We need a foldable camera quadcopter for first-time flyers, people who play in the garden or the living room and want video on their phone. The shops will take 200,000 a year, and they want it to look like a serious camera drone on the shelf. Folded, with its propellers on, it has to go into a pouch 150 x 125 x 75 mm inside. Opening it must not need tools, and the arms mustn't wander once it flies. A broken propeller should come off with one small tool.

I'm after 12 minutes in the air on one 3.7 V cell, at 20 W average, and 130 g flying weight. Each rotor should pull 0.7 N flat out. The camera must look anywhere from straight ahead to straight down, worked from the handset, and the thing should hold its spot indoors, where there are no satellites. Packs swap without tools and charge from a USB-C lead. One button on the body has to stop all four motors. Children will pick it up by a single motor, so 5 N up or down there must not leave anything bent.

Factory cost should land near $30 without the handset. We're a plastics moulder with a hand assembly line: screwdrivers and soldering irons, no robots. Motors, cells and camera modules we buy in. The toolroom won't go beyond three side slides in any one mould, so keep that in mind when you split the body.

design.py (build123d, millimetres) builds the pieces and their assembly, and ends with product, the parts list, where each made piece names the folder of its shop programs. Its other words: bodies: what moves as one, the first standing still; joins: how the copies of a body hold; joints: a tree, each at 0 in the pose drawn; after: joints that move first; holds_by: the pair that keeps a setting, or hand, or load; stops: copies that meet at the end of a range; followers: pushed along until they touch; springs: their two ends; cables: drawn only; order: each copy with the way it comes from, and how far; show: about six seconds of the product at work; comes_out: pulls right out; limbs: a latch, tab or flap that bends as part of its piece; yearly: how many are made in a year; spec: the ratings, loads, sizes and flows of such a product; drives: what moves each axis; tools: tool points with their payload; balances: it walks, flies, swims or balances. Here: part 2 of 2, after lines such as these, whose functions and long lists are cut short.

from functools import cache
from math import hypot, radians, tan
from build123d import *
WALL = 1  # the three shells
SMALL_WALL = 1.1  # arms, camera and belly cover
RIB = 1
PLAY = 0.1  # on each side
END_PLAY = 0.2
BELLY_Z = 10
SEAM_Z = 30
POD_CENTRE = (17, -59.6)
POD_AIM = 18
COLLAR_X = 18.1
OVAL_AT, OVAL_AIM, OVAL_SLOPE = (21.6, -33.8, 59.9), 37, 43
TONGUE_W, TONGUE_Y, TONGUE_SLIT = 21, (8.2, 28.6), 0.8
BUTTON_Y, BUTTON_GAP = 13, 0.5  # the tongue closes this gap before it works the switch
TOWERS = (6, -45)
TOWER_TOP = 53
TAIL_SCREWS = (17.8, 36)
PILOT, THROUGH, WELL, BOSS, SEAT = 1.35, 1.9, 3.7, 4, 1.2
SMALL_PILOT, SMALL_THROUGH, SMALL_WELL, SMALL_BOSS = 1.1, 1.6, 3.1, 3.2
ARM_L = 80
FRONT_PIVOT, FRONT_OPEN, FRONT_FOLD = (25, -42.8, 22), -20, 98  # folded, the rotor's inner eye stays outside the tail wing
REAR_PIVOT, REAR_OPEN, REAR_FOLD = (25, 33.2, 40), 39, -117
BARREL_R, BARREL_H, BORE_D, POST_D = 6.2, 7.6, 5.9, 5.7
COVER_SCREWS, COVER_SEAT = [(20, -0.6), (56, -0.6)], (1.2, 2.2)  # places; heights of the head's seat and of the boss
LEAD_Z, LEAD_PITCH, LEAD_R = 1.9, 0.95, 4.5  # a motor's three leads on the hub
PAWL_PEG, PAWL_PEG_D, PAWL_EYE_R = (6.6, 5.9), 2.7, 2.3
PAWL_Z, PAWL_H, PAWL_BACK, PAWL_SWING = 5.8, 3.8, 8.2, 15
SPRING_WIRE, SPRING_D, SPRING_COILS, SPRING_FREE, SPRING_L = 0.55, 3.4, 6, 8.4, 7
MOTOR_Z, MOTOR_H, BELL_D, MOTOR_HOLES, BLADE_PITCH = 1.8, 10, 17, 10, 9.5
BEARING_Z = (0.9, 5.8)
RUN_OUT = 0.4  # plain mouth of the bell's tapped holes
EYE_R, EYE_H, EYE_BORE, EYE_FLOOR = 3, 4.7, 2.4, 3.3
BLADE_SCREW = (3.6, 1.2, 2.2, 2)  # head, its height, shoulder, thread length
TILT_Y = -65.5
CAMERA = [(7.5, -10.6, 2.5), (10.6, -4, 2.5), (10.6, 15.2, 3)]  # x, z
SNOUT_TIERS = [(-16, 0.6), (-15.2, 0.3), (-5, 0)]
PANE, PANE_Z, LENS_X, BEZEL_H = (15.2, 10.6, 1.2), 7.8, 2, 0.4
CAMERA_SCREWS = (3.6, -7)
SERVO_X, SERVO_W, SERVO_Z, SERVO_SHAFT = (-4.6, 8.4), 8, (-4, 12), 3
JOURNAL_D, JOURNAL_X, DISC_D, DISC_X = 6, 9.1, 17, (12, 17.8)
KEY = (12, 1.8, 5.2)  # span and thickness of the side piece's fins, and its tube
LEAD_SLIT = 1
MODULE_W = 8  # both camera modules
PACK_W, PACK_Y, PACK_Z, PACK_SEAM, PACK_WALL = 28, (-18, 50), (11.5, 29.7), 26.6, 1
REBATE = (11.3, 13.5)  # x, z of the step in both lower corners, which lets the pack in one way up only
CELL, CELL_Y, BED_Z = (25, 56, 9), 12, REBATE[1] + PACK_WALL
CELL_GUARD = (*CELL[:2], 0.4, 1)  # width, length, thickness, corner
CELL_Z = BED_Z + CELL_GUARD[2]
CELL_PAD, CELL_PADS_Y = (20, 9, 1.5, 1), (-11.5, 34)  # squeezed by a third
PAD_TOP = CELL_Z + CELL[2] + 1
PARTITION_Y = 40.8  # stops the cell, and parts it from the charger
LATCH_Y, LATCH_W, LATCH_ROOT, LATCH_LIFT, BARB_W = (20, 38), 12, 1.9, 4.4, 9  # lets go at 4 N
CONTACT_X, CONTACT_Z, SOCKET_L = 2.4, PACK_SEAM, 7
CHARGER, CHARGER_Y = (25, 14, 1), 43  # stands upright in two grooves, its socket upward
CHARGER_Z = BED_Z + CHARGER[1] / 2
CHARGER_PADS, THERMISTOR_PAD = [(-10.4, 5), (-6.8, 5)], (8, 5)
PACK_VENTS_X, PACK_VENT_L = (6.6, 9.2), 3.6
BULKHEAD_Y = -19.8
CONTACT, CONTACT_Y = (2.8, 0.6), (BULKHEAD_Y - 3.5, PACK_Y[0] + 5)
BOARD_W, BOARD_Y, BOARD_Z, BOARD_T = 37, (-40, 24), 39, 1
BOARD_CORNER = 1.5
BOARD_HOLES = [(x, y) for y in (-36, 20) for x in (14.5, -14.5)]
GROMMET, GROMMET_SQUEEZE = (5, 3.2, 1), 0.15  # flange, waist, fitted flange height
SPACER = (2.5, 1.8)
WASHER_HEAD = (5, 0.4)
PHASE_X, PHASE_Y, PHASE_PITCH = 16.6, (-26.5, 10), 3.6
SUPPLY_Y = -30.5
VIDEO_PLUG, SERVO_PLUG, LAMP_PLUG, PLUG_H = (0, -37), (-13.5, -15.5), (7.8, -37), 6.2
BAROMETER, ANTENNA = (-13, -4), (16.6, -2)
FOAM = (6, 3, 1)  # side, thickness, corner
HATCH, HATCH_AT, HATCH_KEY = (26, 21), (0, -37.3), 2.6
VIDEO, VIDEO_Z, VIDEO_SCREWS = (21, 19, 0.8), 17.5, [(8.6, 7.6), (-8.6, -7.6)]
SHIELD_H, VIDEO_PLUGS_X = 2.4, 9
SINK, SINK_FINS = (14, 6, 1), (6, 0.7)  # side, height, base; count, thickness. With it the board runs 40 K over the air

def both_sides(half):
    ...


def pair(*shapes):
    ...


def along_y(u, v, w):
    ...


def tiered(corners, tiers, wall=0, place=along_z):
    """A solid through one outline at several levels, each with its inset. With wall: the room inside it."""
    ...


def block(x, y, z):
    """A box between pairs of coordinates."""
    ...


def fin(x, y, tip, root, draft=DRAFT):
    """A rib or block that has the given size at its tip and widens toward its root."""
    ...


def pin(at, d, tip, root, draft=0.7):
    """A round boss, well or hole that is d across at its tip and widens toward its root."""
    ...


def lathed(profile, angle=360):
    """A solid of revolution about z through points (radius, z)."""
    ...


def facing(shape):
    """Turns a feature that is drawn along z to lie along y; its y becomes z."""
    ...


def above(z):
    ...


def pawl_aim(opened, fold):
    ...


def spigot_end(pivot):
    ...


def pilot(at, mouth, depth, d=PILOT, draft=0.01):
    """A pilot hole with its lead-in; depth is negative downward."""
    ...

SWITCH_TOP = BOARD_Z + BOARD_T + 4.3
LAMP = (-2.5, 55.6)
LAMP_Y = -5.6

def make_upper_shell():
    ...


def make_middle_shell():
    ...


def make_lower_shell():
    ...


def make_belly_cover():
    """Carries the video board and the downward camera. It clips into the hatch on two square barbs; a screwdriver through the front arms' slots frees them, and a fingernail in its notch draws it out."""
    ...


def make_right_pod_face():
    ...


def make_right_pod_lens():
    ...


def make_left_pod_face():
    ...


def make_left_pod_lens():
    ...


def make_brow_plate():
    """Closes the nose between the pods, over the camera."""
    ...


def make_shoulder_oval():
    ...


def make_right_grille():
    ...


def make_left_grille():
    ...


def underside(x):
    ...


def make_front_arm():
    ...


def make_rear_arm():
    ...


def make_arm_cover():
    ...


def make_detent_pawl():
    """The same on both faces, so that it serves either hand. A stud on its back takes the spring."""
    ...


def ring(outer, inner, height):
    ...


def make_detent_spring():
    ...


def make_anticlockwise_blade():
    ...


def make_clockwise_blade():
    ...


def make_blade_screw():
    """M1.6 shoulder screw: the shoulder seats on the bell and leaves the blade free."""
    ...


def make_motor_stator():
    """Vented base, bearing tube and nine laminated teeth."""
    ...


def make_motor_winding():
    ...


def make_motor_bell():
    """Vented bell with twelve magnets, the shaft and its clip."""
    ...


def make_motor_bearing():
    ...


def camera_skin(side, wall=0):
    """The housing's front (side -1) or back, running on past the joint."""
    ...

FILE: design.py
def servo_cradle(side):
    """Two ribs round the servo; the left one closes its end and is notched for the leads."""
    (a, b), (low, high), tip, root = SERVO_X, SERVO_Z, side * 1.2, side * 17
    left = facing(fin((a - 1.15, a + 0.7), (-4.6, 16), tip, root, 0.6))
    right = facing(fin((b - 3, b - 1.9), (-4.6, 16 if side > 0 else 1.8), tip, root, 0.6))
    left -= facing(fin((a - 2, a + 2), (-2.5, 2.5 if side > 0 else 7.5), root, -tip))
    return [rib - block((a - 0.05, b + 1), (-SERVO_W / 2 - 0.05, SERVO_W / 2 + 0.05), (low - 1, high + 0.05)) for rib in (left, right)]


def camera_screw_places():
    return [(s * CAMERA_SCREWS[0], CAMERA_SCREWS[1]) for s in (1, -1)]


def journal_bore():
    return Solid.make_cylinder(JOURNAL_D / 2 + 0.1, 30, Plane.YZ.offset(-15))


def pane_outline(grow):
    x, z = PANE[0] / 2 + grow, PANE[1] / 2 + grow
    return both_sides([(x, PANE_Z - z, 3.2 + grow), (x, PANE_Z + z, 3.2 + grow)])


def make_camera_front():
    nose, top = SNOUT_TIERS[0][0], CAMERA[2][1]
    bosses = [facing(pin(at, SMALL_BOSS, 0, -10)) for at in camera_screw_places()]
    # four ribs keep the camera module level
    grip = MODULE_W / 2 + PLAY
    ribs = [facing(fin((x - RIB / 2, x + RIB / 2), z, nose + 5, nose)) for x in (LENS_X - 3.2, LENS_X + 3.2) for z in ((0.5, PANE_Z - grip), (PANE_Z + grip, top))]
    room = camera_skin(-1, SMALL_WALL).cut(*bosses, *ribs, *servo_cradle(-1))
    with BuildPart() as half:
        add(camera_skin(-1))
        for k in range(8):
            add(facing(fin((1.9 * (k - 3.5) - 0.45, 1.9 * (k - 3.5) + 0.45), (top - 0.8, top + 0.3), -8, 1, 0.6)))
        add(tiered(pane_outline(1), [(nose - BEZEL_H, 0.15), (nose + 0.5, 0)], place=along_y))
        add(block((-20, 20), (0, 20), (-20, 20)), mode=Mode.SUBTRACT)
        add(room, mode=Mode.SUBTRACT)
        add(tiered(pane_outline(0), [(nose - 1, 0), (nose + PANE[2], 0)], place=along_y), mode=Mode.SUBTRACT)
        add(facing(pin((LENS_X, PANE_Z), 6.7, nose, nose + 3, 0)), mode=Mode.SUBTRACT)
        add([facing(pilot(at, 0, -6, SMALL_PILOT)) for at in camera_screw_places()], mode=Mode.SUBTRACT)
        add(journal_bore(), mode=Mode.SUBTRACT)
    return half.part


def camera_wells():
    return [facing(pin(at, SMALL_WELL, 1, 10) + pin(at, SMALL_THROUGH, -1, 2, 0)) for at in camera_screw_places()]


def make_camera_back():
    bosses = [facing(pin(at, 5, 0, 10)) for at in camera_screw_places()]
    with BuildPart() as half:
        add(camera_skin(1))
        add(block((-20, 20), (-20, 0), (-20, 20)), mode=Mode.SUBTRACT)
        add(camera_skin(1, SMALL_WALL).cut(*bosses, *servo_cradle(1)), mode=Mode.SUBTRACT)
        add(camera_wells(), mode=Mode.SUBTRACT)
        add(journal_bore(), mode=Mode.SUBTRACT)
    return half.part


def make_camera_window():
    with BuildPart() as pane:
        add(tiered(pane_outline(-0.1), [(0, 0), (PANE[2], 0)]))
    return pane.part


def d_shaft(d, z0, z1):
    return pin((0, 0), d, z0, z1, 0) - block((-d, d), (d / 2 - 0.4, d), (z0, z1))


def dummy_motor(*bores):
    """Along z: its journal carries the housing, and its fins are keyed in the cheek."""
    (a, b), r, j = DISC_X, DISC_D / 2, JOURNAL_D / 2
    with BuildPart() as piece:
        add(lathed([(0, JOURNAL_X), (j - 0.3, JOURNAL_X), (j, JOURNAL_X + 0.3), (j, a - 1.1), (4.5, a - 1.1), (4.6, a), (r - 0.5, a), (r - 0.1, a + 0.4), (r, b - 2), (r - 0.4, b - 2), (r - 0.45, b), (r - 1.35, b), (r - 1.45, a + SMALL_WALL), (0, a + SMALL_WALL)]))
        add(lathed([(r - 0.3, a + 2), (r + 1, a + 1.6), (r + 1, a + 2.8), (r - 0.3, a + 2.4)]), mode=Mode.SUBTRACT)
        add(pin((0, 0), KEY[2] - 0.05, COLLAR_X + 2.1, a))
        add(fin((0.02 - KEY[1] / 2, KEY[1] / 2 - 0.02), (-KEY[0] / 2, KEY[0] / 2), COLLAR_X + 2.1, a + 0.5, 0.6))
        add([pin((0, 0), SERVO_SHAFT + 0.1, a, 25), *bores], mode=Mode.SUBTRACT)
    return piece.part


def make_side_piece():
    """Its D bore takes the servo's shaft."""
    return dummy_motor(d_shaft(SERVO_SHAFT, 0, DISC_X[0]))


def lead_slit():
    return fin((-DISC_D / 2 - 0.5, 0), (-LEAD_SLIT / 2, LEAD_SLIT / 2), JOURNAL_X - 0.5, COLLAR_X + 3, 0.6)


def make_slit_side_piece():
    """The servo's and the camera's leads are laid into its bore through a slit in its underside, with their plugs on."""
    return dummy_motor(pin((0, 0), SERVO_SHAFT + 0.1, DISC_X[0], JOURNAL_X - 1), lead_slit())


def make_servo_case():
    with BuildPart() as case:
        add(block(SERVO_X, (-SERVO_W / 2, SERVO_W / 2), SERVO_Z))
        fillet(case.edges().filter_by(Axis.X), 1)
        add(Solid.make_cylinder(SERVO_SHAFT / 2 + 0.05, 2, Plane.YZ.offset(SERVO_X[1] - 2)), mode=Mode.SUBTRACT)
    return case.part


def make_servo_shaft():
    with BuildPart() as shaft:
        add(d_shaft(SERVO_SHAFT + 0.03, SERVO_X[1] + 0.2, DISC_X[0]))
        add(pin((0, 0), SERVO_SHAFT, SERVO_X[1] - 2, SERVO_X[1] + 0.2, 0))
    return shaft.part


def make_camera_module():
    """An 8 x 8 sensor holder on z = 0 with its lens barrel below."""
    with BuildPart() as module:
        Box(MODULE_W, MODULE_W, 3, align=(Align.CENTER, Align.CENTER, Align.MIN))
        add(lathed([(0, 0), (3.25, 0), (3.25, -1), (2.6, -1), (1.2, -0.5), (0, -0.7)]))
    return module.part


def make_flow_camera():
    """Hangs from the video board, on z = 0."""
    low = BELLY_Z + WALL + END_PLAY - VIDEO_Z
    with BuildPart() as module:
        Box(MODULE_W, MODULE_W, -low, align=(Align.CENTER, Align.CENTER, Align.MAX))
        add(Pos(0, 0, low) * lathed([(0, -0.6), (1.2, -0.4), (2, -0.8), (2.5, -0.8), (2.5, 0), (0, 0)]))
    return module.part


# ---------------------------------------------------------------- battery
def pack_skin(side, wall=0):
    """The base (side -1) or the lid, running on past the weld."""
    plan = both_sides([(PACK_W / 2, PACK_Y[0], 1.5), (PACK_W / 2, PACK_Y[1], 3)])
    if side > 0:
        return tiered(plan, [(PACK_SEAM - 3, -0.06), (PACK_Z[1] - 0.8, 0.05), (PACK_Z[1], 0.85)], wall)
    rebate = fin((REBATE[0] - wall, PACK_W), (PACK_Y[0] - 5, PACK_Y[1] + 5), REBATE[1] + wall, PACK_Z[0] - 1)
    return tiered(plan, [(PACK_Z[0], 1), (PACK_Z[0] + 0.8, 0.2), (PACK_SEAM + 3, -0.04)], wall).cut(*pair(rebate))


def pack_port():
    """A notch in the weld line for the socket."""
    return block((-5.1, 5.1), (PACK_Y[0] - 1, PACK_Y[0] + 1.6), (CONTACT_Z - 1.6, CONTACT_Z + 1.6))


def pack_vents(z):
    """Slots through the floor or the roof: air rises past the charger, and its lamp shows."""
    with BuildSketch(Plane.XY.offset(z)) as vents:
        with Locations(*[(s * x, CHARGER_Y + CHARGER[2] + 0.3 + PACK_VENT_L / 2) for x in PACK_VENTS_X for s in (1, -1)]):
            SlotOverall(PACK_VENT_L, 1.4, rotation=90)
    return vents.sketch


def latch_slit():
    (root, tip), w = LATCH_Y, LATCH_W / 2
    return block((-w - 1, w + 1), (root, tip + 1), (PACK_Z[0] - 2, BED_Z)) - block((-w, w), (root - 1, tip), (0, 20))


def make_battery_base():
    """The cell lies on the rebates' ledges, ahead of a partition; the charger stands behind it."""
    low, (root, tip), inner = PACK_Z[0], LATCH_Y, PACK_W / 2 - PACK_WALL / 2
    floor, top = low + PACK_WALL, PAD_TOP + 0.5
    partition = fin((-inner, inner), (PARTITION_Y - 0.45, PARTITION_Y + 0.45), top, floor - 0.5, 0.6)
    jaws = [(PARTITION_Y, CHARGER_Y - 0.17), (CHARGER_Y + CHARGER[2] + 0.17, CHARGER_Y + CHARGER[2] + 0.17 + RIB)]
    groove = [fin((CHARGER[0] / 2 - 0.8, inner), y, top, floor, 0.6) for y in jaws]
    # the latch's tongue tapers from a thick root, which runs across from ledge to ledge
    taper = [(root - 7, floor), (root - 7, floor - 0.5), (tip, floor - 0.5), (tip, floor), (root, low + LATCH_ROOT), (root - 3, low + LATCH_ROOT)]
    tongue = Solid.extrude(Face(Wire.make_polygon([(-REBATE[0], y, z) for y, z in taper])), (2 * REBATE[0], 0, 0))
    tongue -= pair(block((LATCH_W / 2 + 0.5, PACK_W), (root + 1, tip + 1), PACK_Z))
    barb = [(tip - 8, low + 0.1), (tip - 8, low), (tip - 3, low - 1.3), (tip - 1, low - 1.3), (tip - 1, low + 0.1)]
    with BuildPart() as base:
        add(pack_skin(-1))
        add(above(PACK_SEAM), mode=Mode.SUBTRACT)
        add(pack_skin(-1, PACK_WALL).cut(partition, tongue, *pair(*groove)), mode=Mode.SUBTRACT)
        add([pack_port(), latch_slit()], mode=Mode.SUBTRACT)
        extrude(pack_vents(low), amount=PACK_WALL, mode=Mode.SUBTRACT)
        with BuildSketch(Plane.YZ):
            Polygon(*barb, align=None)
        extrude(amount=BARB_W / 2, both=True)
    return base.part


def make_battery_lid():
    roof, inner = PACK_Z[1] - PACK_WALL, PACK_W / 2 - PACK_WALL
    with BuildPart() as lid:
        add(pack_skin(1) & above(PACK_SEAM))
        add(pack_skin(1, PACK_WALL), mode=Mode.SUBTRACT)
        # tabs locate it on the base for welding
        add(pair(*[fin((inner - 1.1, inner - 0.15), (y - 4, y + 4), PACK_SEAM - 1, PACK_SEAM + 0.1) + block((inner - 1.1, inner + 0.3), (y - 4, y + 4), (PACK_SEAM + 0.1, roof + 0.2)) for y in (-8, 20)]))
        # a rib backs the socket against the push of the blades
        add(fin((-0.55, 0.55), (PACK_Y[0] + SOCKET_L + END_PLAY, PACK_Y[0] + SOCKET_L + 4), PAD_TOP + 0.6, roof + 0.2))
        # two more press on the rear pad
        add(pair(fin((3, 4.2), (CELL_PADS_Y[1] - 4, CELL_PADS_Y[1] + 4), PAD_TOP, roof + 0.2)))
        add(pack_port(), mode=Mode.SUBTRACT)
        extrude(pack_vents(roof), amount=PACK_WALL, mode=Mode.SUBTRACT)
        with BuildSketch(Plane.XY.offset(roof)):
            with Locations((0, CHARGER_Y + CHARGER[2] + 1.6)):
                RectangleRounded(9.3, 3.7, 0.5)  # for a USB-C socket, 9 x 3.3
        extrude(amount=PACK_WALL, mode=Mode.SUBTRACT)
    return lid.part


def make_cell():
    with BuildPart() as cell:
        Box(*CELL, align=(Align.CENTER, Align.CENTER, Align.MIN))
        fillet(cell.edges().filter_by(Axis.Y), 1.5)
    return cell.part


def patch(wide, long, thickness, corner):
    with BuildPart() as part:
        with BuildSketch():
            RectangleRounded(wide, long, corner)
        extrude(amount=thickness)
    return part.part


def make_cell_guard():
    """Keeps the ledges and the latch off the pouch."""
    return patch(*CELL_GUARD)


def make_cell_pad():
    """Foam that keeps the socket and the lid's ribs off the pouch, and gives as the cell swells."""
    return patch(*CELL_PAD)


def contact_blades(y, grow=0):
    w, t = CONTACT[0] / 2 + grow, CONTACT[1] / 2 + grow
    return pair(block((CONTACT_X - w, CONTACT_X + w), y, (CONTACT_Z - t, CONTACT_Z + t)))


def make_battery_socket():
    y, z = PACK_Y[0], CONTACT_Z
    with BuildPart() as socket:
        add(block((-5, 5), (y, y + 1.2), (z - 1.5, z + 1.5)))
        add(block((-6, 6), (y + 1.2, y + SOCKET_L), (PAD_TOP, z + 2)))
        add(contact_blades((y - 1, CONTACT_Y[1] + 0.5), 0.01), mode=Mode.SUBTRACT)
    return socket.part


def make_battery_header():
    """Holds the two contacts; its grooves slide down the bulkhead's notch."""
    low, top, groove = CONTACT_Z - 2.6, SEAM_Z - END_PLAY, RIB / 2 + END_PLAY
    with BuildPart() as header:
        add(block((-6.5, 6.5), (CONTACT_Y[0], PACK_Y[0]), (low, top)))
        add(pair(block((5 - PLAY, 7), (BULKHEAD_Y - groove, BULKHEAD_Y + groove), (low, top))), mode=Mode.SUBTRACT)
        add(contact_blades(CONTACT_Y), mode=Mode.SUBTRACT)
    return header.part


def make_battery_contact():
    with BuildPart() as contact:
        add(block((-CONTACT[0] / 2, CONTACT[0] / 2), CONTACT_Y, (-CONTACT[1] / 2, CONTACT[1] / 2)))
    return contact.part


# ---------------------------------------------------------------- boards and small parts
def board(size, centre=(0, 0), holes=(), d=0):
    with BuildPart() as part:
        with BuildSketch():
            with Locations(centre):
                RectangleRounded(*size[:2], BOARD_CORNER)
            for at in holes:
                with Locations(at):
                    Circle(d / 2, mode=Mode.SUBTRACT)
        extrude(amount=size[2])
    return part.part


def make_flight_board():
    return board((BOARD_W, BOARD_Y[1] - BOARD_Y[0], BOARD_T), (0, sum(BOARD_Y) / 2), BOARD_HOLES, GROMMET[1])


def make_charger_board():
    return board(CHARGER)


def make_video_board():
    with BuildPart() as module:
        add(board(VIDEO, (0, 0), VIDEO_SCREWS, SMALL_THROUGH))
        add(block((-6.5, 6.5), (-6.5, 6.5), (VIDEO[2], SHIELD_H)))
    return module.part


def make_heat_sink():
    (side, high, base), (count, thick) = SINK, SINK_FINS
    with BuildPart() as sink:
        Box(side, side, base, align=(Align.CENTER, Align.CENTER, Align.MIN))
        with BuildSketch():
            with GridLocations((side - thick) / (count - 1), 0, count, 1):
                Rectangle(thick, side)
        extrude(amount=high)
    return sink.part


def make_grommet():
    flange, waist, h, bore = *GROMMET[:2], GROMMET[2] + GROMMET_SQUEEZE, SPACER[0] / 2
    with BuildPart() as grommet:
        add(lathed([(bore, -h), (flange / 2, -h), (flange / 2, 0), (waist / 2, 0), (waist / 2, BOARD_T), (flange / 2, BOARD_T), (flange / 2, BOARD_T + h), (bore, BOARD_T + h)]))
    return grommet.part


def make_board_spacer():
    """The screw clamps this tube, and squeezes the grommet no further."""
    return ring(*SPACER, BOARD_T + 2 * GROMMET[2])


def plug(ways):
    """A JST SH header, 1 mm pitch, with its keyed plug in it."""
    with BuildPart() as part:
        add(block((-ways / 2 - 1, ways / 2 + 1), (-1.45, 1.45), (0, 4.2)))
        add(block((-ways / 2 - 0.5, ways / 2 + 0.5), (-1.2, 0.9), (4.2, PLUG_H)))
    return part.part


def make_switch_body():
    with BuildPart() as body:
        Box(6, 6, 3.5, align=(Align.CENTER, Align.CENTER, Align.MIN))
        add(pin((0, 0), 3.6, 2.25, 3.5, 0), mode=Mode.SUBTRACT)
    return body.part


def make_switch_plunger():
    with BuildPart() as plunger:
        add(pin((0, 0), 3.5, 2.5, SWITCH_TOP - BOARD_Z - BOARD_T, 0))
    return plunger.part


def make_barometer_foam():
    return patch(FOAM[0], *FOAM)


def make_lamp():
    with BuildPart() as lamp:
        add(lathed([(0, 0), (1.9, 0), (1.9, 1), (1.5, 1), (1.5, 3.7), (1.3, 4.4), (0.8, 4.95), (0, 5.15)]))
        add([block((x - 0.25, x + 0.25), (-0.25, 0.25), (-4, 0)) for x in (1.25, -1.25)])
    return lamp.part


def pan_screw(d, length, head, high, tapping=True):
    tip = [(0.15, -length), (d / 2, 0.8 * d - length)] if tapping else [(d / 2 - 0.2, -length), (d / 2, 0.2 - length)]
    with BuildPart() as screw:
        add(lathed([(0, -length), *tip, (d / 2, 0), (head / 2, 0), (head / 2, high * 0.55), (head / 3, high), (0, high)]))
        with BuildSketch(Plane.XY.offset(high)):
            Rectangle(head / 2, 0.4)
            Rectangle(0.4, head / 2)
        extrude(amount=-0.6 * high, mode=Mode.SUBTRACT)
    return screw.part


def make_board_screw():
    """Its washer head covers the grommet's flange, and overlaps the board by 0.9 all round."""
    d, thick = WASHER_HEAD
    with BuildPart() as screw:
        add(pan_screw(1.7, 7, 3.2, 1.4))
        Cylinder(d / 2, thick, align=(Align.CENTER, Align.CENTER, Align.MIN))
    return screw.part


# ---------------------------------------------------------------- where things are
CORNERS = ["front right", "front left", "rear right", "rear left"]
SIDE = [1, -1, 1, -1]
HAND = [-1, 1, 1, -1]  # diagonal rotors turn the same way
HINGES = [(FRONT_PIVOT, FRONT_OPEN, FRONT_FOLD)] * 2 + [(REAR_PIVOT, REAR_OPEN, REAR_FOLD)] * 2
ROTOR_POSE = [9.5, 8.5, 14, 96]
BLADE_POSE = [(-111, 179), (92, 90), (68, 128), (38, 25)]
FLIP = Rot(X=180)


def sided(s, angle):
    return 90 + s * (angle - 90)


def spot(place, *p):
    return [round(v, 3) for v in (place * Pos(*p)).position]


def way(place, *v):
    return [round(c, 4) for c in Vector(spot(place, *v)) - place.position]


PIVOTS = [Pos(s * p[0], p[1], p[2]) for s, (p, _, _) in zip(SIDE, HINGES)]
ARMS = [p * Rot(Z=sided(s, h[1])) for p, s, h in zip(PIVOTS, SIDE, HINGES)]
PAWLS = [p * Pos(0, 0, PAWL_Z) * Rot(Z=sided(s, pawl_aim(*h[1:]))) * Rot(X=0 if s * h[2] > 0 else 180) for p, s, h in zip(PIVOTS, SIDE, HINGES)]
MOTORS = [a * Pos(ARM_L, 0, MOTOR_Z) for a in ARMS]
BELLS = [Pos(m.position) * Rot(Z=a) for m, a in zip(MOTORS, ROTOR_POSE)]
EYES = [[b * Rot(Z=180 * k) * Pos(BLADE_PITCH / 2, 0, MOTOR_H) for k in (0, 1)] for b in BELLS]
BLADES = [[Pos(e.position) * Rot(Z=a) for e, a in zip(eyes, pose)] for eyes, pose in zip(EYES, BLADE_POSE)]
PODS = [Pos(s * POD_CENTRE[0], POD_CENTRE[1]) * Rot(Z=s * POD_AIM) for s in (1, -1)]
LAMPS = [p * Pos(s * LAMP[0], LAMP_Y, LAMP[1]) * Rot(X=90) for p, s in zip(PODS, (1, -1))]
TILT = Pos(0, TILT_Y, SEAM_Z)
SIDE_PIECES = [TILT * Rot(Y=s * 90) for s in (1, -1)]
HATCH_PLACE = Pos(*HATCH_AT)
VIDEO_PLUGS = [HATCH_PLACE * Pos(s * VIDEO_PLUGS_X, 0, VIDEO_Z + VIDEO[2]) * Rot(Z=s * 90) for s in (1, -1)]
CHARGER_PLACE = Location(Plane((0, CHARGER_Y, CHARGER_Z), x_dir=(-1, 0, 0), z_dir=(0, 1, 0)))
BOARD_TOP = BOARD_Z + BOARD_T
SHELL_SCREWS = [(s * at[0], at[1], top - SEAT) for at, top in ((FRONT_PIVOT, spigot_end(FRONT_PIVOT)), (TAIL_SCREWS, SEAM_Z), (REAR_PIVOT, spigot_end(REAR_PIVOT)), (TOWERS, TOWER_TOP)) for s in (1, -1)]

if __name__ == "__main__":
    front_arm, rear_arm, arm_cover, pawl, spring = make_front_arm(), make_rear_arm(), make_arm_cover(), make_detent_pawl(), make_detent_spring()
    stator, winding, bell, bearing = make_motor_stator(), make_motor_winding(), make_motor_bell(), make_motor_bearing()
    clockwise, anticlockwise, blade_screw = make_clockwise_blade(), make_anticlockwise_blade(), make_blade_screw()
    shoulder_oval, lamp, grommet, lamp_plug, video_plug = make_shoulder_oval(), make_lamp(), make_grommet(), plug(2), plug(4)
    spacer, contact, cell_pad = make_board_spacer(), make_battery_contact(), make_cell_pad()
    shell_screw, board_screw = pan_screw(1.7, 5, 3.2, 1.4), make_board_screw()
    small_screw, motor_screw = pan_screw(1.4, 4, 2.7, 1.15), pan_screw(1.6, 3, 3.2, 1.3, tapping=False)
    assembly = Compound(children=[
        Location() * make_lower_shell(),  # Lower shell-1
        Location() * make_middle_shell(),  # Middle shell-1
        Location() * make_upper_shell(),  # Upper shell-1
        HATCH_PLACE * make_belly_cover(),  # Belly cover-1
        PODS[0] * make_right_pod_face(),  # Right pod face-1
        PODS[1] * make_left_pod_face(),  # Left pod face-1
        PODS[0] * make_right_pod_lens(),  # Right pod lens-1
        PODS[1] * make_left_pod_lens(),  # Left pod lens-1
        *[Pos(s * OVAL_AT[0], *OVAL_AT[1:]) * Rot(Z=sided(s, OVAL_AIM)) * shoulder_oval for s in (1, -1)],  # Shoulder oval
        Location() * make_brow_plate(),  # Brow plate-1
        Location() * make_right_grille(),  # Right grille-1
        Location() * make_left_grille(),  # Left grille-1
        *[place * front_arm for place in ARMS[:2]],  # Front arm
        *[place * rear_arm for place in ARMS[2:]],  # Rear arm
        *[place * arm_cover for place in ARMS],  # Arm cover
        *[place * pawl for place in PAWLS],  # Detent pawl
        *[place * Pos(PAWL_BACK, 0) * Rot(Y=90) * spring for place in PAWLS],  # Detent spring
        *[place * stator for place in MOTORS],  # Motor stator
        *[place * winding for place in MOTORS],  # Motor winding
        *[place * Pos(0, 0, z) * bearing for place in MOTORS for z in BEARING_Z],  # Motor bearing
        *[place * bell for place in BELLS],  # Motor bell
        *[place * Pos(0, s * MOTOR_HOLES / 2, -SEAT) * FLIP * motor_screw for place in MOTORS for s in (1, -1)],  # Motor screw
        *[place * clockwise for places, hand in zip(BLADES, HAND) if hand < 0 for place in places],  # Clockwise blade
        *[place * anticlockwise for places, hand in zip(BLADES, HAND) if hand > 0 for place in places],  # Anticlockwise blade
        *[place * blade_screw for places in EYES for place in places],  # Blade screw
        TILT * make_camera_front(),  # Camera front-1
        TILT * make_camera_back(),  # Camera back-1
        TILT * Pos(0, SNOUT_TIERS[0][0] + PANE[2], 0) * Rot(X=90) * make_camera_window(),  # Camera window-1
        TILT * Pos(LENS_X, SNOUT_TIERS[0][0] + PANE[2] + SMALL_WALL, PANE_Z) * Rot(X=-90) * make_camera_module(),  # Front camera-1
        TILT * make_servo_case(),  # Servo case-1
        SIDE_PIECES[0] * make_servo_shaft(),  # Servo shaft-1
        SIDE_PIECES[0] * make_side_piece(),  # Side piece-1
        SIDE_PIECES[1] * make_slit_side_piece(),  # Slit side piece-1
        *[TILT * Pos(x, 1, z) * Rot(X=-90) * small_screw for x, z in camera_screw_places()],  # Small screw
        HATCH_PLACE * Pos(0, 0, VIDEO_Z) * make_flow_camera(),  # Flow camera-1
        HATCH_PLACE * Pos(0, 0, VIDEO_Z) * make_video_board(),  # Video board-1
        HATCH_PLACE * Pos(0, 0, VIDEO_Z + SHIELD_H) * make_heat_sink(),  # Heat sink-1
        *[HATCH_PLACE * Pos(*at, VIDEO_Z + VIDEO[2]) * small_screw for at in VIDEO_SCREWS],  # Small screw
        Pos(0, 0, BOARD_Z) * make_flight_board(),  # Flight board-1
        *[Pos(*at, BOARD_Z) * grommet for at in BOARD_HOLES],  # Grommet
        *[Pos(*at, BOARD_Z - GROMMET[2]) * spacer for at in BOARD_HOLES],  # Board spacer
        *[Pos(*at, BOARD_TOP + GROMMET[2]) * board_screw for at in BOARD_HOLES],  # Board screw
        Pos(0, BUTTON_Y, BOARD_TOP) * make_switch_body(),  # Switch body-1
        Pos(0, BUTTON_Y, BOARD_TOP) * make_switch_plunger(),  # Switch plunger-1
        Pos(*BAROMETER, BOARD_TOP) * make_barometer_foam(),  # Barometer foam-1
        Pos(*VIDEO_PLUG, BOARD_TOP) * video_plug,  # Video plug-1
        VIDEO_PLUGS[0] * video_plug,  # Video plug-2
        VIDEO_PLUGS[1] * plug(5),  # Camera plug-1
        Pos(*SERVO_PLUG, BOARD_TOP) * plug(3),  # Servo plug-1
        *[Pos(s * LAMP_PLUG[0], LAMP_PLUG[1], BOARD_TOP) * lamp_plug for s in (1, -1)],  # Lamp plug
        *[place * lamp for place in LAMPS],  # Lamp
        *[Pos(*at) * FLIP * shell_screw for at in SHELL_SCREWS],  # Shell screw
        Location() * make_battery_header(),  # Battery header-1
        *[Pos(s * CONTACT_X, 0, CONTACT_Z) * contact for s in (1, -1)],  # Battery contact
        Location() * make_battery_base(),  # Battery base-1
        Location() * make_battery_lid(),  # Battery lid-1
        Location() * make_battery_socket(),  # Battery socket-1
        Pos(0, CELL_Y, BED_Z) * make_cell_guard(),  # Cell guard-1
        Pos(0, CELL_Y, CELL_Z) * make_cell(),  # Cell-1
        CHARGER_PLACE * make_charger_board(),  # Charger board-1
        *[Pos(0, y, CELL_Z + CELL[2]) * cell_pad for y in CELL_PADS_Y],  # Cell pad
        *[place * Pos(x, y, underside(x) + COVER_SEAT[0]) * FLIP * small_screw for place in ARMS for x, y in COVER_SCREWS],  # Small screw
    ])


# ---------------------------------------------------------------- the product
UP, DOWN, AHEAD, ASTERN = [0, 0, 1], [0, 0, -1], [0, -1, 0], [0, 1, 0]
GREY, BLACK, SLATE, SMOKE = "#7c8583 plastic", "#151617 plastic", "#2c333b plastic", "#1d1a18 plastic"
MOTOR = "brushless outrunner motor 1503, 3800 KV, 3.7 V 4 A"
SERVO = "2 g micro servo 3.7 V, 200:1 gears and potentiometer"
SWITCH = "tactile switch 6 x 6 x 4.3"
HEADER = "blade battery connector, header, 2 poles 15 A"
ARM_COPIES = ["Front arm-1", "Front arm-2", "Rear arm-1", "Rear arm-2"]
ARM_SHELLS = ["Lower shell-1"] * 2 + ["Middle shell-1"] * 2
BLADE_COPIES = [[f"{name}-{n}", f"{name}-{n + 1}"] for name, n in (("Clockwise blade", 1), ("Anticlockwise blade", 1), ("Anticlockwise blade", 3), ("Clockwise blade", 3))]
BLADE_SWING = (-134, 134)  # from straight, until it meets the other blade's eye
TONGUE_BOX = TONGUE_W / 2 - TONGUE_SLIT + 0.02
PARK_AIM = 12  # parked blades lie back along their arm, turned this far from the body


def moulded(folder, material="ABS", finish=GREY):
    return {"folder": folder, "material": material, "finish": finish}


def unit(name, finish, material, grams, **more):
    return {"bought": name, "finish": finish, "material": material, "grams": grams, **more}


def tapped(places, z0, z1, male=False):
    return [{"male": male, "d": 1.6, "pitch": 0.35, "from": [*at, z0], "to": [*at, z1]} for at in places]


def copies(name, *numbers):
    return [f"{name}-{n}" for n in numbers]


def two(name, i):
    return copies(name, 2 * i + 1, 2 * i + 2)


def wrapped(angle):
    return (angle + 180) % 360 - 180


def swung(i, k):
    """How far a blade stands from straight."""
    return wrapped(BLADE_POSE[i][k] - ROTOR_POSE[i] - 180 * k)


def straight(i):
    return {f"{CORNERS[i]} blade {k + 1}": -swung(i, k) for k in (0, 1)}


def parked(i, turns=0):
    _, opened, fold = HINGES[i]
    lead = 90 if swung(i, 0) > 0 else -90
    aim = sided(SIDE[i], opened + 180 + (PARK_AIM if fold > 0 else -PARK_AIM))
    rotor = (HAND[i] * (aim - lead - ROTOR_POSE[i])) % 360 + 360 * turns
    return {f"{CORNERS[i]} rotor": rotor, f"{CORNERS[i]} blade 1": lead - swung(i, 0), f"{CORNERS[i]} blade 2": -lead - swung(i, 1)}

def motor_leads(i):
    """Three leads: along the arm, round the hub, off it on a tangent under the pawl, and in a free arch to their pads. Folding winds 9 mm of the arch onto the hub."""
    body, s, place, front = f"{CORNERS[i]} arm", SIDE[i], ARMS[i], i < 2
    hand = -1 if s * HINGES[i][2] > 0 else 1
    for k, colour in enumerate(("red", "white", "black")):
        z, pad = LEAD_Z + LEAD_PITCH * (k - 1), (s * PHASE_X, PHASE_Y[not front] + (k - 1) * PHASE_PITCH)
        run = [((ARM_L - 7.5, k - 1, MOTOR_Z + 1), (-1, 0, 0)), ((60, 2.5, underside(60) + z + 0.8), (-1, 0, 0)), ((19, 2.5, z + 1.5), (-1, 0, 0)), ((9, 0, z + 1.8), (-1, hand * 0.25, -0.1))]
        through = [[body, spot(place, *p), way(place, *v)] for p, v in run]
        turns = [place * Rot(Z=hand * a) for a in (60, 97)]
        through += [[body, spot(turn, LEAD_R, 0, z), way(turn, 0, hand, 0)] for turn in turns]
        through.append(["frame", spot(turns[1], LEAD_R, hand * 7, z), way(turns[1], 0, hand, 0)])
        if front:
            arch = [((s * (11.6 + k), -42.3 - 0.4 * k, SEAM_Z + 1), UP), ((s * (11.6 + k), -42.3, 46), UP), ((s * (12.5 + k), pad[1] - 7, 54), ASTERN)]
        else:
            arch = [((s * (8 + k), 21, 45 + k), (-0.2 * s, -0.9, 0.4)), ((s * (11 + k), pad[1] + 1, 50.5), (0.8 * s, -0.6, 0))]
        through += [["frame", list(at), list(heading)] for at, heading in arch]
        yield {"d": 0.9, "finish": f"{colour} rubber", "through": [*through, ["frame", [*pad, BOARD_TOP], DOWN]]}


def wire(d, colour, *through):
    return {"d": d, "finish": f"{colour} rubber", "through": [[body, list(at), list(heading)] for body, at, heading in through]}


def ribbon(colours, across, *through):
    """Thin leads that run side by side."""
    for k, colour in enumerate(colours):
        beside = 0.55 * (k - (len(colours) - 1) / 2)
        aside = [Vector(heading).cross(Vector(across)).cross(Vector(heading)).normalized() * beside for _, _, heading in through]
        yield wire(0.5, colour, *[(body, spot(Pos(shift), *at), heading) for (body, at, heading), shift in zip(through, aside)])


def out_of_camera(z):
    """Along the tilt axis through the left side piece, then back through the cheek."""
    y, left = TILT_Y - 0.2 + z, (-1, 0, 0)
    return [("camera", (-JOURNAL_X, y, SEAM_Z + z), left), ("frame", (-COLLAR_X - 2.1, y, SEAM_Z + z), left), ("frame", (-23.6, -61, SEAM_Z + 1.5 + 2 * z), ASTERN), ("frame", (-20.8, -52.4, SEAM_Z + 3.5 + 2 * z), (0.6, 0.8, 0))]


def service_loop(s):
    """From a plug of the video board round a side of the bay to the slot in the floor: 65 mm, so that it is plugged with the cover outside."""
    x, y, z = spot(VIDEO_PLUGS[s < 0], 0, 0, PLUG_H)
    loop = [((x, y, z), UP), ((s * 11.5, y + 3.5, 27.5), (0.6 * s, 0.8, 0)), ((s * 17.5, -31, 21), DOWN), ((s * 16.5, -27.5, 16), ASTERN), ((s * 15, -24, 21), UP)]
    loop += [((s * 10, -28.5, 27.8), (-0.8 * s, -0.6, 0)), ((s * 4.5, -38, 27.8), (-0.3 * s, -0.95, 0)), ((0, -46.2 + 1.6 * s, SEAM_Z + 1), UP)]
    return [("frame", at, heading) for at, heading in loop]


def backward(through):
    return [(body, at, [-v for v in heading]) for body, at, heading in through[::-1]]


POLES = ((1, "red"), (-1, "black"))
FOUR_CORES, ASKEW = ("red", "white", "yellow", "black"), (1, -1, 1)
PLUG_TOP = BOARD_TOP + PLUG_H
# Supply. One 3.7 V 1300 mAh cell with its protection board, 5 A in hover, 13 A peak, through the blade contacts
#   and two 20 AWG leads to the flight board. VBAT: the cell behind the board's main switch. +3V0: regulator on the board, 0.12 A.
#   VAUX: VBAT behind a second switch, 0.7 A. USB 5 V, 0.4 A feeds the charger in the battery,
#   which reads the cell's thermistor through a white lead.
# The radio and the video board each have a wire antenna with a free end, 31 long for 2.4 GHz; they stand with the cables
# Motors: each has its own controller and three half bridges (rated 4 A; 3 A at full thrust) and three 28 AWG leads; no encoder or brake.
#   The arm's cover holds the leads at one end; at the other a bead of silicone over the pads keeps the bending off the solder
# Tilt servo: VAUX and a pulse output, three leads. Front camera: four leads to the video board.
# Flow camera: on the video board. Video board: VAUX and a serial pair, four leads. Lamps: white, on VBAT and their own switch, two leads each.
# Gyro, barometer, radio and power button are on the flight board; the button works the main switch through a latch, and so cuts all four drives.
CABLES = [
    *[lead for i in range(4) for lead in motor_leads(i)],
    *[wire(1.8, c, ("frame", (s * CONTACT_X, CONTACT_Y[0], CONTACT_Z), AHEAD), ("frame", (s * CONTACT_X, SUPPLY_Y, CONTACT_Z + 7.2), UP), ("frame", (s * CONTACT_X, SUPPLY_Y, BOARD_Z), UP)) for s, c in POLES],
    *[wire(1.6, c, ("battery", (s * CONTACT_X, PACK_Y[0] + SOCKET_L, CONTACT_Z), ASTERN), ("battery", (s * CONTACT_X, PACK_Y[0] + 16, CELL_Z + CELL[2]), (0, 0.8, -0.6))) for s, c in POLES],
    *[wire(0.8, c, ("battery", (s * 5, PACK_Y[0] + SOCKET_L, CONTACT_Z), ASTERN), ("battery", (-pad[0], 24, CONTACT_Z), ASTERN), ("battery", spot(CHARGER_PLACE, *pad), ASTERN)) for (s, c), pad in zip(POLES, CHARGER_PADS)],
    wire(0.6, "white", ("battery", (-8, PACK_Y[0] + 16, CELL_Z + CELL[2]), (0, 0.8, 0.6)), ("battery", (-THERMISTOR_PAD[0], 24, CONTACT_Z), ASTERN), ("battery", spot(CHARGER_PLACE, *THERMISTOR_PAD), ASTERN)),
    *ribbon(("orange", "brown", "red"), ASKEW, ("camera", (SERVO_X[0], TILT_Y, SEAM_Z + 0.25), (-1, 0, 0)), *out_of_camera(0.25), ("frame", (-18, -44, 42), (0, 0.5, 0.85)), ("frame", (-16, -22, PLUG_TOP + 4.5), (0.3, 0.95, 0)), ("frame", (*SERVO_PLUG, PLUG_TOP), DOWN)),
    *ribbon(FOUR_CORES, ASKEW, ("camera", (LENS_X - 4, TILT_Y - 12, SEAM_Z + 5), (-1, 0, 0)), ("camera", (-5.6, TILT_Y - 6, SEAM_Z + 2.2), (0, 0.9, -0.4)), *out_of_camera(-0.2), ("frame", (-7, -50.3, SEAM_Z + 4.5), (1, 0, 0)), *backward(service_loop(-1))),
    *ribbon(FOUR_CORES, ASKEW, *service_loop(1), ("frame", (0, -44.6, PLUG_TOP), UP), ("frame", (0, -40.8, PLUG_TOP + 3.8), ASTERN), ("frame", (*VIDEO_PLUG, PLUG_TOP), DOWN)),
    *[wire(0.6, c, ("frame", spot(place, 1.25 * k, 0, -4), way(place, 0, 0, -1)), ("frame", (s * 11 + 0.5 * k, -45, 53.5), (-0.2 * s, 0.95, -0.2)), ("frame", (s * LAMP_PLUG[0] + 0.5 * k, LAMP_PLUG[1], PLUG_TOP), DOWN)) for place, s in zip(LAMPS, (1, -1)) for k, c in POLES],
    wire(0.8, "white", ("frame", (*ANTENNA, BOARD_TOP), UP), ("frame", (19, ANTENNA[1] - 8, 48), AHEAD), ("frame", (19.5, ANTENNA[1] - 26, 49.5), AHEAD)),
    wire(0.8, "grey", ("frame", (8, HATCH_AT[1] - 8.3, VIDEO_Z + VIDEO[2]), UP), ("frame", (0, HATCH_AT[1] - 13, VIDEO_Z + 11), (-0.95, -0.3, 0)), ("frame", (-7, HATCH_AT[1] - 12, VIDEO_Z - 1.5), DOWN)),
]


def put(names, way_in=None, travel=20):
    return {"put": [names] if isinstance(names, str) else names, **({"from": way_in, "travel": travel} if way_in else {})}


def motor_parts(i):
    return [f"Motor stator-{i + 1}", f"Motor winding-{i + 1}", *two("Motor bearing", i)]


def cover_screws(i):
    return two("Small screw", i + 2)


def arm_group(i):
    steps = [put(ARM_COPIES[i]), put([*motor_parts(i), f"Motor bell-{i + 1}"], UP, 10), put(two("Motor screw", i), DOWN, 25), put(f"Arm cover-{i + 1}", DOWN, 8), put(cover_screws(i), DOWN, 8)]
    return {"group": f"{CORNERS[i]} arm", "steps": steps}


product = {
    "name": "Folding camera quadcopter",
    "yearly": 200000,
    "balances": True,
    "pieces": {
        "Lower shell": moulded("lower_shell"),
        "Middle shell": moulded("middle_shell"),
        "Upper shell": moulded("upper_shell"),
        "Belly cover": moulded("belly_cover"),
        "Right pod face": moulded("right_pod_face"),
        "Left pod face": moulded("left_pod_face"),
        "Right pod lens": moulded("right_pod_lens", "PC", SMOKE),
        "Left pod lens": moulded("left_pod_lens", "PC", SMOKE),
        "Shoulder oval": moulded("shoulder_oval", finish=BLACK),
        "Brow plate": moulded("brow_plate", finish=BLACK),
        "Right grille": moulded("right_grille", finish=BLACK),
        "Left grille": moulded("left_grille", finish=BLACK),
        "Front arm": moulded("front_arm"),
        "Rear arm": moulded("rear_arm"),
        "Arm cover": moulded("arm_cover"),
        "Clockwise blade": moulded("clockwise_blade", "PA6", SLATE),
        "Anticlockwise blade": moulded("anticlockwise_blade", "PA6", SLATE),
        "Camera front": moulded("camera_front", finish=BLACK),
        "Camera back": moulded("camera_back", finish=BLACK),
        "Camera window": moulded("camera_window", "PC", "clear"),
        "Side piece": moulded("side_piece", finish=BLACK),
        "Slit side piece": moulded("slit_side_piece", finish=BLACK),
        "Battery base": moulded("battery_base"),
        "Battery lid": moulded("battery_lid"),
        "Blade screw": {"folder": "blade_screw", "material": "cold-heading steel C10C", "finish": "nickel", "threads": tapped([(0, 0)], 0, -BLADE_SCREW[3], male=True)},
        "Detent pawl": moulded("detent_pawl", "acetal (POM)", "white plastic"),
        "Detent spring": {"folder": "detent_spring", "material": "spring steel", "finish": "zinc steel"},
        "Barometer foam": {"folder": "barometer_foam", "material": "foam", "finish": "black foam"},
        "Cell pad": {"folder": "cell_pad", "material": "foam", "finish": "black foam"},
        "Cell guard": {"folder": "cell_guard", "material": "PC", "finish": BLACK},
        "Flight board": {"folder": "flight_board", "material": "FR4", "finish": "green plastic"},
        "Charger board": {"folder": "charger_board", "material": "FR4", "finish": "green plastic"},
        "Motor stator": unit(MOTOR, "dark grey paint", "steel", 2.7, threads=tapped([(0, s * MOTOR_HOLES / 2) for s in (1, -1)], 0, 2)),
        "Motor winding": unit(MOTOR, "copper", "copper", 0.9),
        "Motor bearing": unit(MOTOR, "steel", "steel", 0.1),
        "Motor bell": unit(MOTOR, "nickel", "steel", 3.2, threads=tapped([(s * BLADE_PITCH / 2, 0) for s in (1, -1)], MOTOR_H - RUN_OUT, MOTOR_H - 2)),
        "Servo case": unit(SERVO, "#24407a plastic", "ABS", 1.9),
        "Servo shaft": unit(SERVO, "white plastic", "acetal (POM)", 0.1),
        "Front camera": unit("camera module 8 x 8, 720p, 3.3 V", BLACK, "PC", 0.5),
        "Flow camera": unit("optical flow camera module 8 x 8, 3.3 V", BLACK, "PC", 0.5),
        "Video board": unit("Wi-Fi video and optical flow circuit board 3.7 V 1.2 W, with 3.3 V supply for two cameras", "#1d4f8a plastic", "FR4", 1.6),
        "Heat sink": unit("aluminium heat sink 14 x 14 x 6 with thermal tape", "aluminium", "aluminium 6063-T6", 1.3),
        "Switch body": unit(SWITCH, BLACK, "PA6", 0.2),
        "Switch plunger": unit(SWITCH, BLACK, "PA6", 0.02),
        "Video plug": unit("JST SH header and plug, 4 ways, 1 A", "white plastic", "PA6", 0.1),
        "Camera plug": unit("JST SH header and plug, 5 ways, 1 A", "white plastic", "PA6", 0.12),
        "Servo plug": unit("JST SH header and plug, 3 ways, 1 A", "white plastic", "PA6", 0.08),
        "Lamp plug": unit("JST SH header and plug, 2 ways, 1 A", "white plastic", "PA6", 0.06),
        "Lamp": {"bought": "LED 3"},
        "Cell": unit("lithium polymer cell 902556, 3.7 V 1300 mAh 15 C, with protection board and thermistor", "aluminium", "aluminium", 25),
        "Battery socket": unit("blade battery connector, socket, 2 poles 15 A", BLACK, "PA6", 0.6),
        "Battery header": unit(HEADER, BLACK, "PA6", 0.4),
        "Battery contact": unit(HEADER, "brass", "brass", 0.15),
        "Grommet": unit("silicone board grommet 5 x 3.3 for a 3.2 hole", "#3c6fd0 rubber", "silicone", 0.05),
        "Board spacer": unit("brass spacer tube 2.5 x 1.8 x 3", "brass", "brass", 0.06),
        "Shell screw": {"bought": "TAPPING 1.7x5"},
        "Board screw": unit("washer-head screw for plastics 1.7 x 7, head 5", "zinc steel", "steel", 0.2, threads=[{"male": True, "d": 1.7, "pitch": -0.765, "from": [0, 0, 0], "to": [0, 0, -7]}]),
        "Small screw": {"bought": "TAPPING 1.4x4"},
        "Motor screw": {"bought": "ISO7045 M1.6x3"},  # this and the blade screw come with a patch of thread-locker
    },
    "bodies": {
        "frame": ["Lower shell-1"],
        **{f"{c} arm": [ARM_COPIES[i], f"Arm cover-{i + 1}", *cover_screws(i), *motor_parts(i), *two("Motor screw", i)] for i, c in enumerate(CORNERS)},
        **{f"{c} rotor": [f"Motor bell-{i + 1}", *two("Blade screw", i)] for i, c in enumerate(CORNERS)},
        **{f"{c} blade {k + 1}": [BLADE_COPIES[i][k]] for i, c in enumerate(CORNERS) for k in (0, 1)},
        **{f"{c} pawl": [f"Detent pawl-{i + 1}"] for i, c in enumerate(CORNERS)},
        "camera": ["Camera front-1", "Camera back-1", "Camera window-1", "Front camera-1", "Servo case-1", *copies("Small screw", 1, 2)],
        "battery": ["Battery base-1", "Battery lid-1", "Battery socket-1", "Cell-1", "Cell guard-1", *copies("Cell pad", 1, 2), "Charger board-1"],
        "plunger": ["Switch plunger-1"],
    },
    "joins": [
        *[[name, "Upper shell-1", "glue"] for name in ("Right grille-1", "Left grille-1", *copies("Shoulder oval", 1, 2))],
        *[[f"{side} pod lens-1", f"{side} pod face-1", "glue"] for side in ("Right", "Left")],
        *[[name, "Middle shell-1", "glue"] for name in copies("Lamp", 1, 2)],
        ["Brow plate-1", "Middle shell-1", "glue"],
        ["Camera window-1", "Camera front-1", "glue"],
        ["Front camera-1", "Camera front-1", "glue"],
        ["Servo shaft-1", "Side piece-1", "press"],
        ["Belly cover-1", "Lower shell-1", "snap"],
        ["Flow camera-1", "Video board-1", "solder"],  # by its short flex lead
        *[[name, "Video board-1", "solder"] for name in ("Video plug-2", "Camera plug-1")],
        ["Heat sink-1", "Video board-1", "glue"],
        ["Battery lid-1", "Battery base-1", "weld"],
        ["Cell guard-1", "Battery base-1", "glue"],
        *[[name, "Cell-1", "glue"] for name in ("Cell guard-1", *copies("Cell pad", 1, 2))],  # adhesive tape
        ["Barometer foam-1", "Flight board-1", "glue"],
        *[[name, "Flight board-1", "solder"] for name in ("Switch body-1", "Video plug-1", "Servo plug-1", "Lamp plug-1", "Lamp plug-2")],
    ],
    "joints": [
        *[{"name": f"{c} fold", "type": "hinge", "on": "frame", "moves": f"{c} arm", "at": spot(PIVOTS[i], 0, 0, BARREL_H / 2), "axis": UP if SIDE[i] * HINGES[i][2] > 0 else DOWN,
           "range": [0, abs(HINGES[i][2])], "after": parked(i), "holds_by": [f"Detent pawl-{i + 1}", ARM_COPIES[i]]} for i, c in enumerate(CORNERS)],
        *[{"name": f"{c} pawl", "type": "hinge", "on": "frame", "moves": f"{c} pawl", "at": spot(place, *PAWL_PEG), "axis": way(place, 0, 0, 1), "range": [0, PAWL_SWING]} for c, place in zip(CORNERS, PAWLS)],
        *[{"name": f"{c} rotor", "type": "hinge", "on": f"{c} arm", "moves": f"{c} rotor", "at": spot(MOTORS[i], 0, 0, MOTOR_H / 2), "axis": [0, 0, HAND[i]]} for i, c in enumerate(CORNERS)],
        # A blade turns freely on its screw's shoulder, and spin throws it straight: that is its "load"
        *[{"name": f"{c} blade {k + 1}", "type": "hinge", "on": f"{c} rotor", "moves": f"{c} blade {k + 1}", "at": spot(EYES[i][k], 0, 0, EYE_FLOOR / 2), "axis": UP,
           "range": [end - swung(i, k) for end in BLADE_SWING], "after": {f"{c} blade {2 - k}": -swung(i, 1 - k)}, "holds_by": "load"} for i, c in enumerate(CORNERS) for k in (0, 1)],
        {"name": "camera tilt", "type": "hinge", "on": "frame", "moves": "camera", "at": [0, TILT_Y, SEAM_Z], "axis": [1, 0, 0], "range": [0, 90]},
        {"name": "battery", "type": "slide", "on": "frame", "moves": "battery", "at": [0, PACK_Y[1], sum(PACK_Z) / 2], "axis": ASTERN, "range": [0, 70], "comes_out": True, "after": {"battery latch": LATCH_LIFT}, "holds_by": ["battery latch", "Lower shell-1"]},
        {"name": "switch", "type": "slide", "on": "frame", "moves": "plunger", "at": [0, BUTTON_Y, SWITCH_TOP], "axis": DOWN, "range": [0, 0.25]},
    ],
    "limbs": [
        {"name": "battery latch", "of": "Battery base-1", "box": [[-LATCH_W / 2 - 0.5, LATCH_Y[0], BELLY_Z], [LATCH_W / 2 + 0.5, LATCH_Y[1] + 0.5, BED_Z - 0.5]], "at": [0, LATCH_Y[0], PACK_Z[0] + LATCH_ROOT / 2], "axis": [1, 0, 0], "range": [0, LATCH_LIFT]},
        {"name": "power button", "of": "Upper shell-1", "box": [[-TONGUE_BOX, TONGUE_Y[0] + TONGUE_W / 2 - TONGUE_BOX, SWITCH_TOP], [TONGUE_BOX, TONGUE_Y[1], 60]], "at": [0, TONGUE_Y[1], 55.6], "axis": [1, 0, 0], "range": [0, 2.6]},
    ],
    "followers": [
        {"joint": "switch", "between": ["Switch plunger-1", "power button"], "toward": -1},
        *[{"joint": f"{c} pawl", "between": [f"Detent pawl-{i + 1}", ARM_COPIES[i]], "toward": -1} for i, c in enumerate(CORNERS)],
    ],
    "springs": [{"copy": f"Detent spring-{i + 1}", "from": [f"{c} pawl", spot(PAWLS[i], PAWL_BACK, 0)], "to": ["frame", spot(PAWLS[i], PAWL_BACK + SPRING_L, 0)]} for i, c in enumerate(CORNERS)],
    "stops": [{"joint": f"{c} fold", "at": at, "between": [ARM_COPIES[i], ARM_SHELLS[i]]} for i, c in enumerate(CORNERS) for at in (0, abs(HINGES[i][2]))],
    "drives": [
        *[{"joint": f"{c} rotor", "by": [f"Motor stator-{i + 1}", f"Motor bell-{i + 1}"], "rated": 0.006, "peak": 0.009, "speed": 60000} for i, c in enumerate(CORNERS)],
        {"joint": "camera tilt", "by": ["Servo shaft-1", "Servo case-1"], "rated": 0.008, "peak": 0.02, "speed": 120},
    ],
    "tools": [{"on": "Camera window-1", "at": [LENS_X, TILT_Y + SNOUT_TIERS[0][0], SEAM_Z + PANE_Z], "payload_kg": 0}],
    "cables": CABLES,
    # Each lead is laid, and soldered or plugged, as its piece goes in; these steps aren't listed
    # The video board's two leads hang out of the hatch until the shells are screwed shut, and are plugged there before the cover goes in.
    "order": [
        *[arm_group(i) for i in range(4)],
        *[{"group": f"{c} pawl", "steps": [put(f"Detent pawl-{i + 1}"), put(f"Detent spring-{i + 1}", way(PAWLS[i], 1, 0, 0), 4)]} for i, c in enumerate(CORNERS)],
        {"group": "side piece", "steps": [put("Side piece-1"), put(["Servo case-1", "Servo shaft-1"], [-1, 0, 0], 8)]},
        {"group": "camera", "steps": [put("Camera front-1"), put("Camera window-1", AHEAD, 5), put("Front camera-1", ASTERN), put("@side piece", ASTERN), put("Slit side piece-1", ASTERN), put("Camera back-1", ASTERN), put(copies("Small screw", 1, 2), ASTERN)]},
        {"group": "board", "steps": [put("Flight board-1"), put(["Switch body-1", "Switch plunger-1"], UP, 5), put(["Video plug-1", "Servo plug-1", *copies("Lamp plug", 1, 2), "Barometer foam-1"], UP, 5), put(copies("Grommet", 1, 2, 3, 4), UP, 5), put(copies("Board spacer", 1, 2, 3, 4), UP, 5)]},
        *[{"group": f"{side} pod", "steps": [put(f"{side} pod face-1"), put(f"{side} pod lens-1", way(place, 0, 1, 0), 8)]} for side, place in zip(("Right", "Left"), PODS)],
        {"group": "canopy", "steps": [put("Upper shell-1"), put(["Right grille-1", "Left grille-1", *copies("Shoulder oval", 1, 2)], UP, 10)]},
        {"group": "video", "steps": [put("Video board-1"), put("Flow camera-1", DOWN, 8), put(["Video plug-2", "Camera plug-1", "Heat sink-1"], UP, 8)]},
        {"group": "belly", "steps": [put("Belly cover-1"), put("@video", UP, 15), put(copies("Small screw", 3, 4), UP, 10)]},
        {"group": "battery", "steps": [put("Battery base-1"), put("Cell guard-1", UP), put("Cell-1", UP), put(copies("Cell pad", 1, 2), UP, 5), put("Battery socket-1", UP, 8), put("Charger board-1", UP, 15), put("Battery lid-1", UP, 8)]},
        put("Lower shell-1"),
        put(["Battery header-1", *copies("Battery contact", 1, 2)], UP, 10),
        *[put(f"@{c} arm", UP, 25) for c in CORNERS[:2]],
        *[put(f"@{c} pawl", UP, 8) for c in CORNERS[:2]],
        put("@camera", UP, 25),
        put("Middle shell-1", UP, 25),
        put(copies("Shell screw", 1, 2, 3, 4), DOWN, 35),
        put("Brow plate-1", AHEAD, 20),
        *[put(f"@{c} arm", UP, 25) for c in CORNERS[2:]],
        *[put(f"@{c} pawl", UP, 8) for c in CORNERS[2:]],
        put("@board", UP, 25),
        put(copies("Board screw", 1, 2, 3, 4), UP, 25),
        put("@Right pod", UP, 12),
        put("@Left pod", UP, 12),
        put(copies("Lamp", 1, 2), UP, 10),
        put("@canopy", UP, 20),
        put(copies("Shell screw", 5, 6, 7, 8), DOWN, 50),
        put("@belly", DOWN, 15),
        *[put([blades[k] for blades in BLADE_COPIES], UP, 12) for k in (1, 0)],
        put(copies("Blade screw", *range(1, 9)), UP, 10),
        put("@battery", ASTERN, 70),
    ],
    "show": [
        {"move": {**{k: v for i in range(4) for k, v in straight(i).items()}, **{f"{c} rotor": 180 for c in CORNERS}}, "seconds": 0.8},
        {"move": {**{f"{c} rotor": 630 for c in CORNERS}, "camera tilt": 90}, "seconds": 1, "steady": True},
        {"move": {**{f"{c} rotor": 1080 for c in CORNERS}, "camera tilt": 0}, "seconds": 1, "steady": True},
        {"move": {k: v for i in range(4) for k, v in parked(i, 3).items()}, "seconds": 1},
        {"move": {f"{c} fold": FRONT_FOLD for c in CORNERS[:2]}, "seconds": 0.9},
        {"move": {f"{c} fold": -REAR_FOLD for c in CORNERS[2:]}, "seconds": 0.9},
    ],
    "spec": {"grams": 130, "volts": 3.7, "watts": 20, "run_hours": 0.2, "loads": [{"on": name, "newtons": 0.7, "way": UP, "at": spot(MOTORS[i], 0, 0, 0)} for i, name in enumerate(ARM_COPIES)]},
}
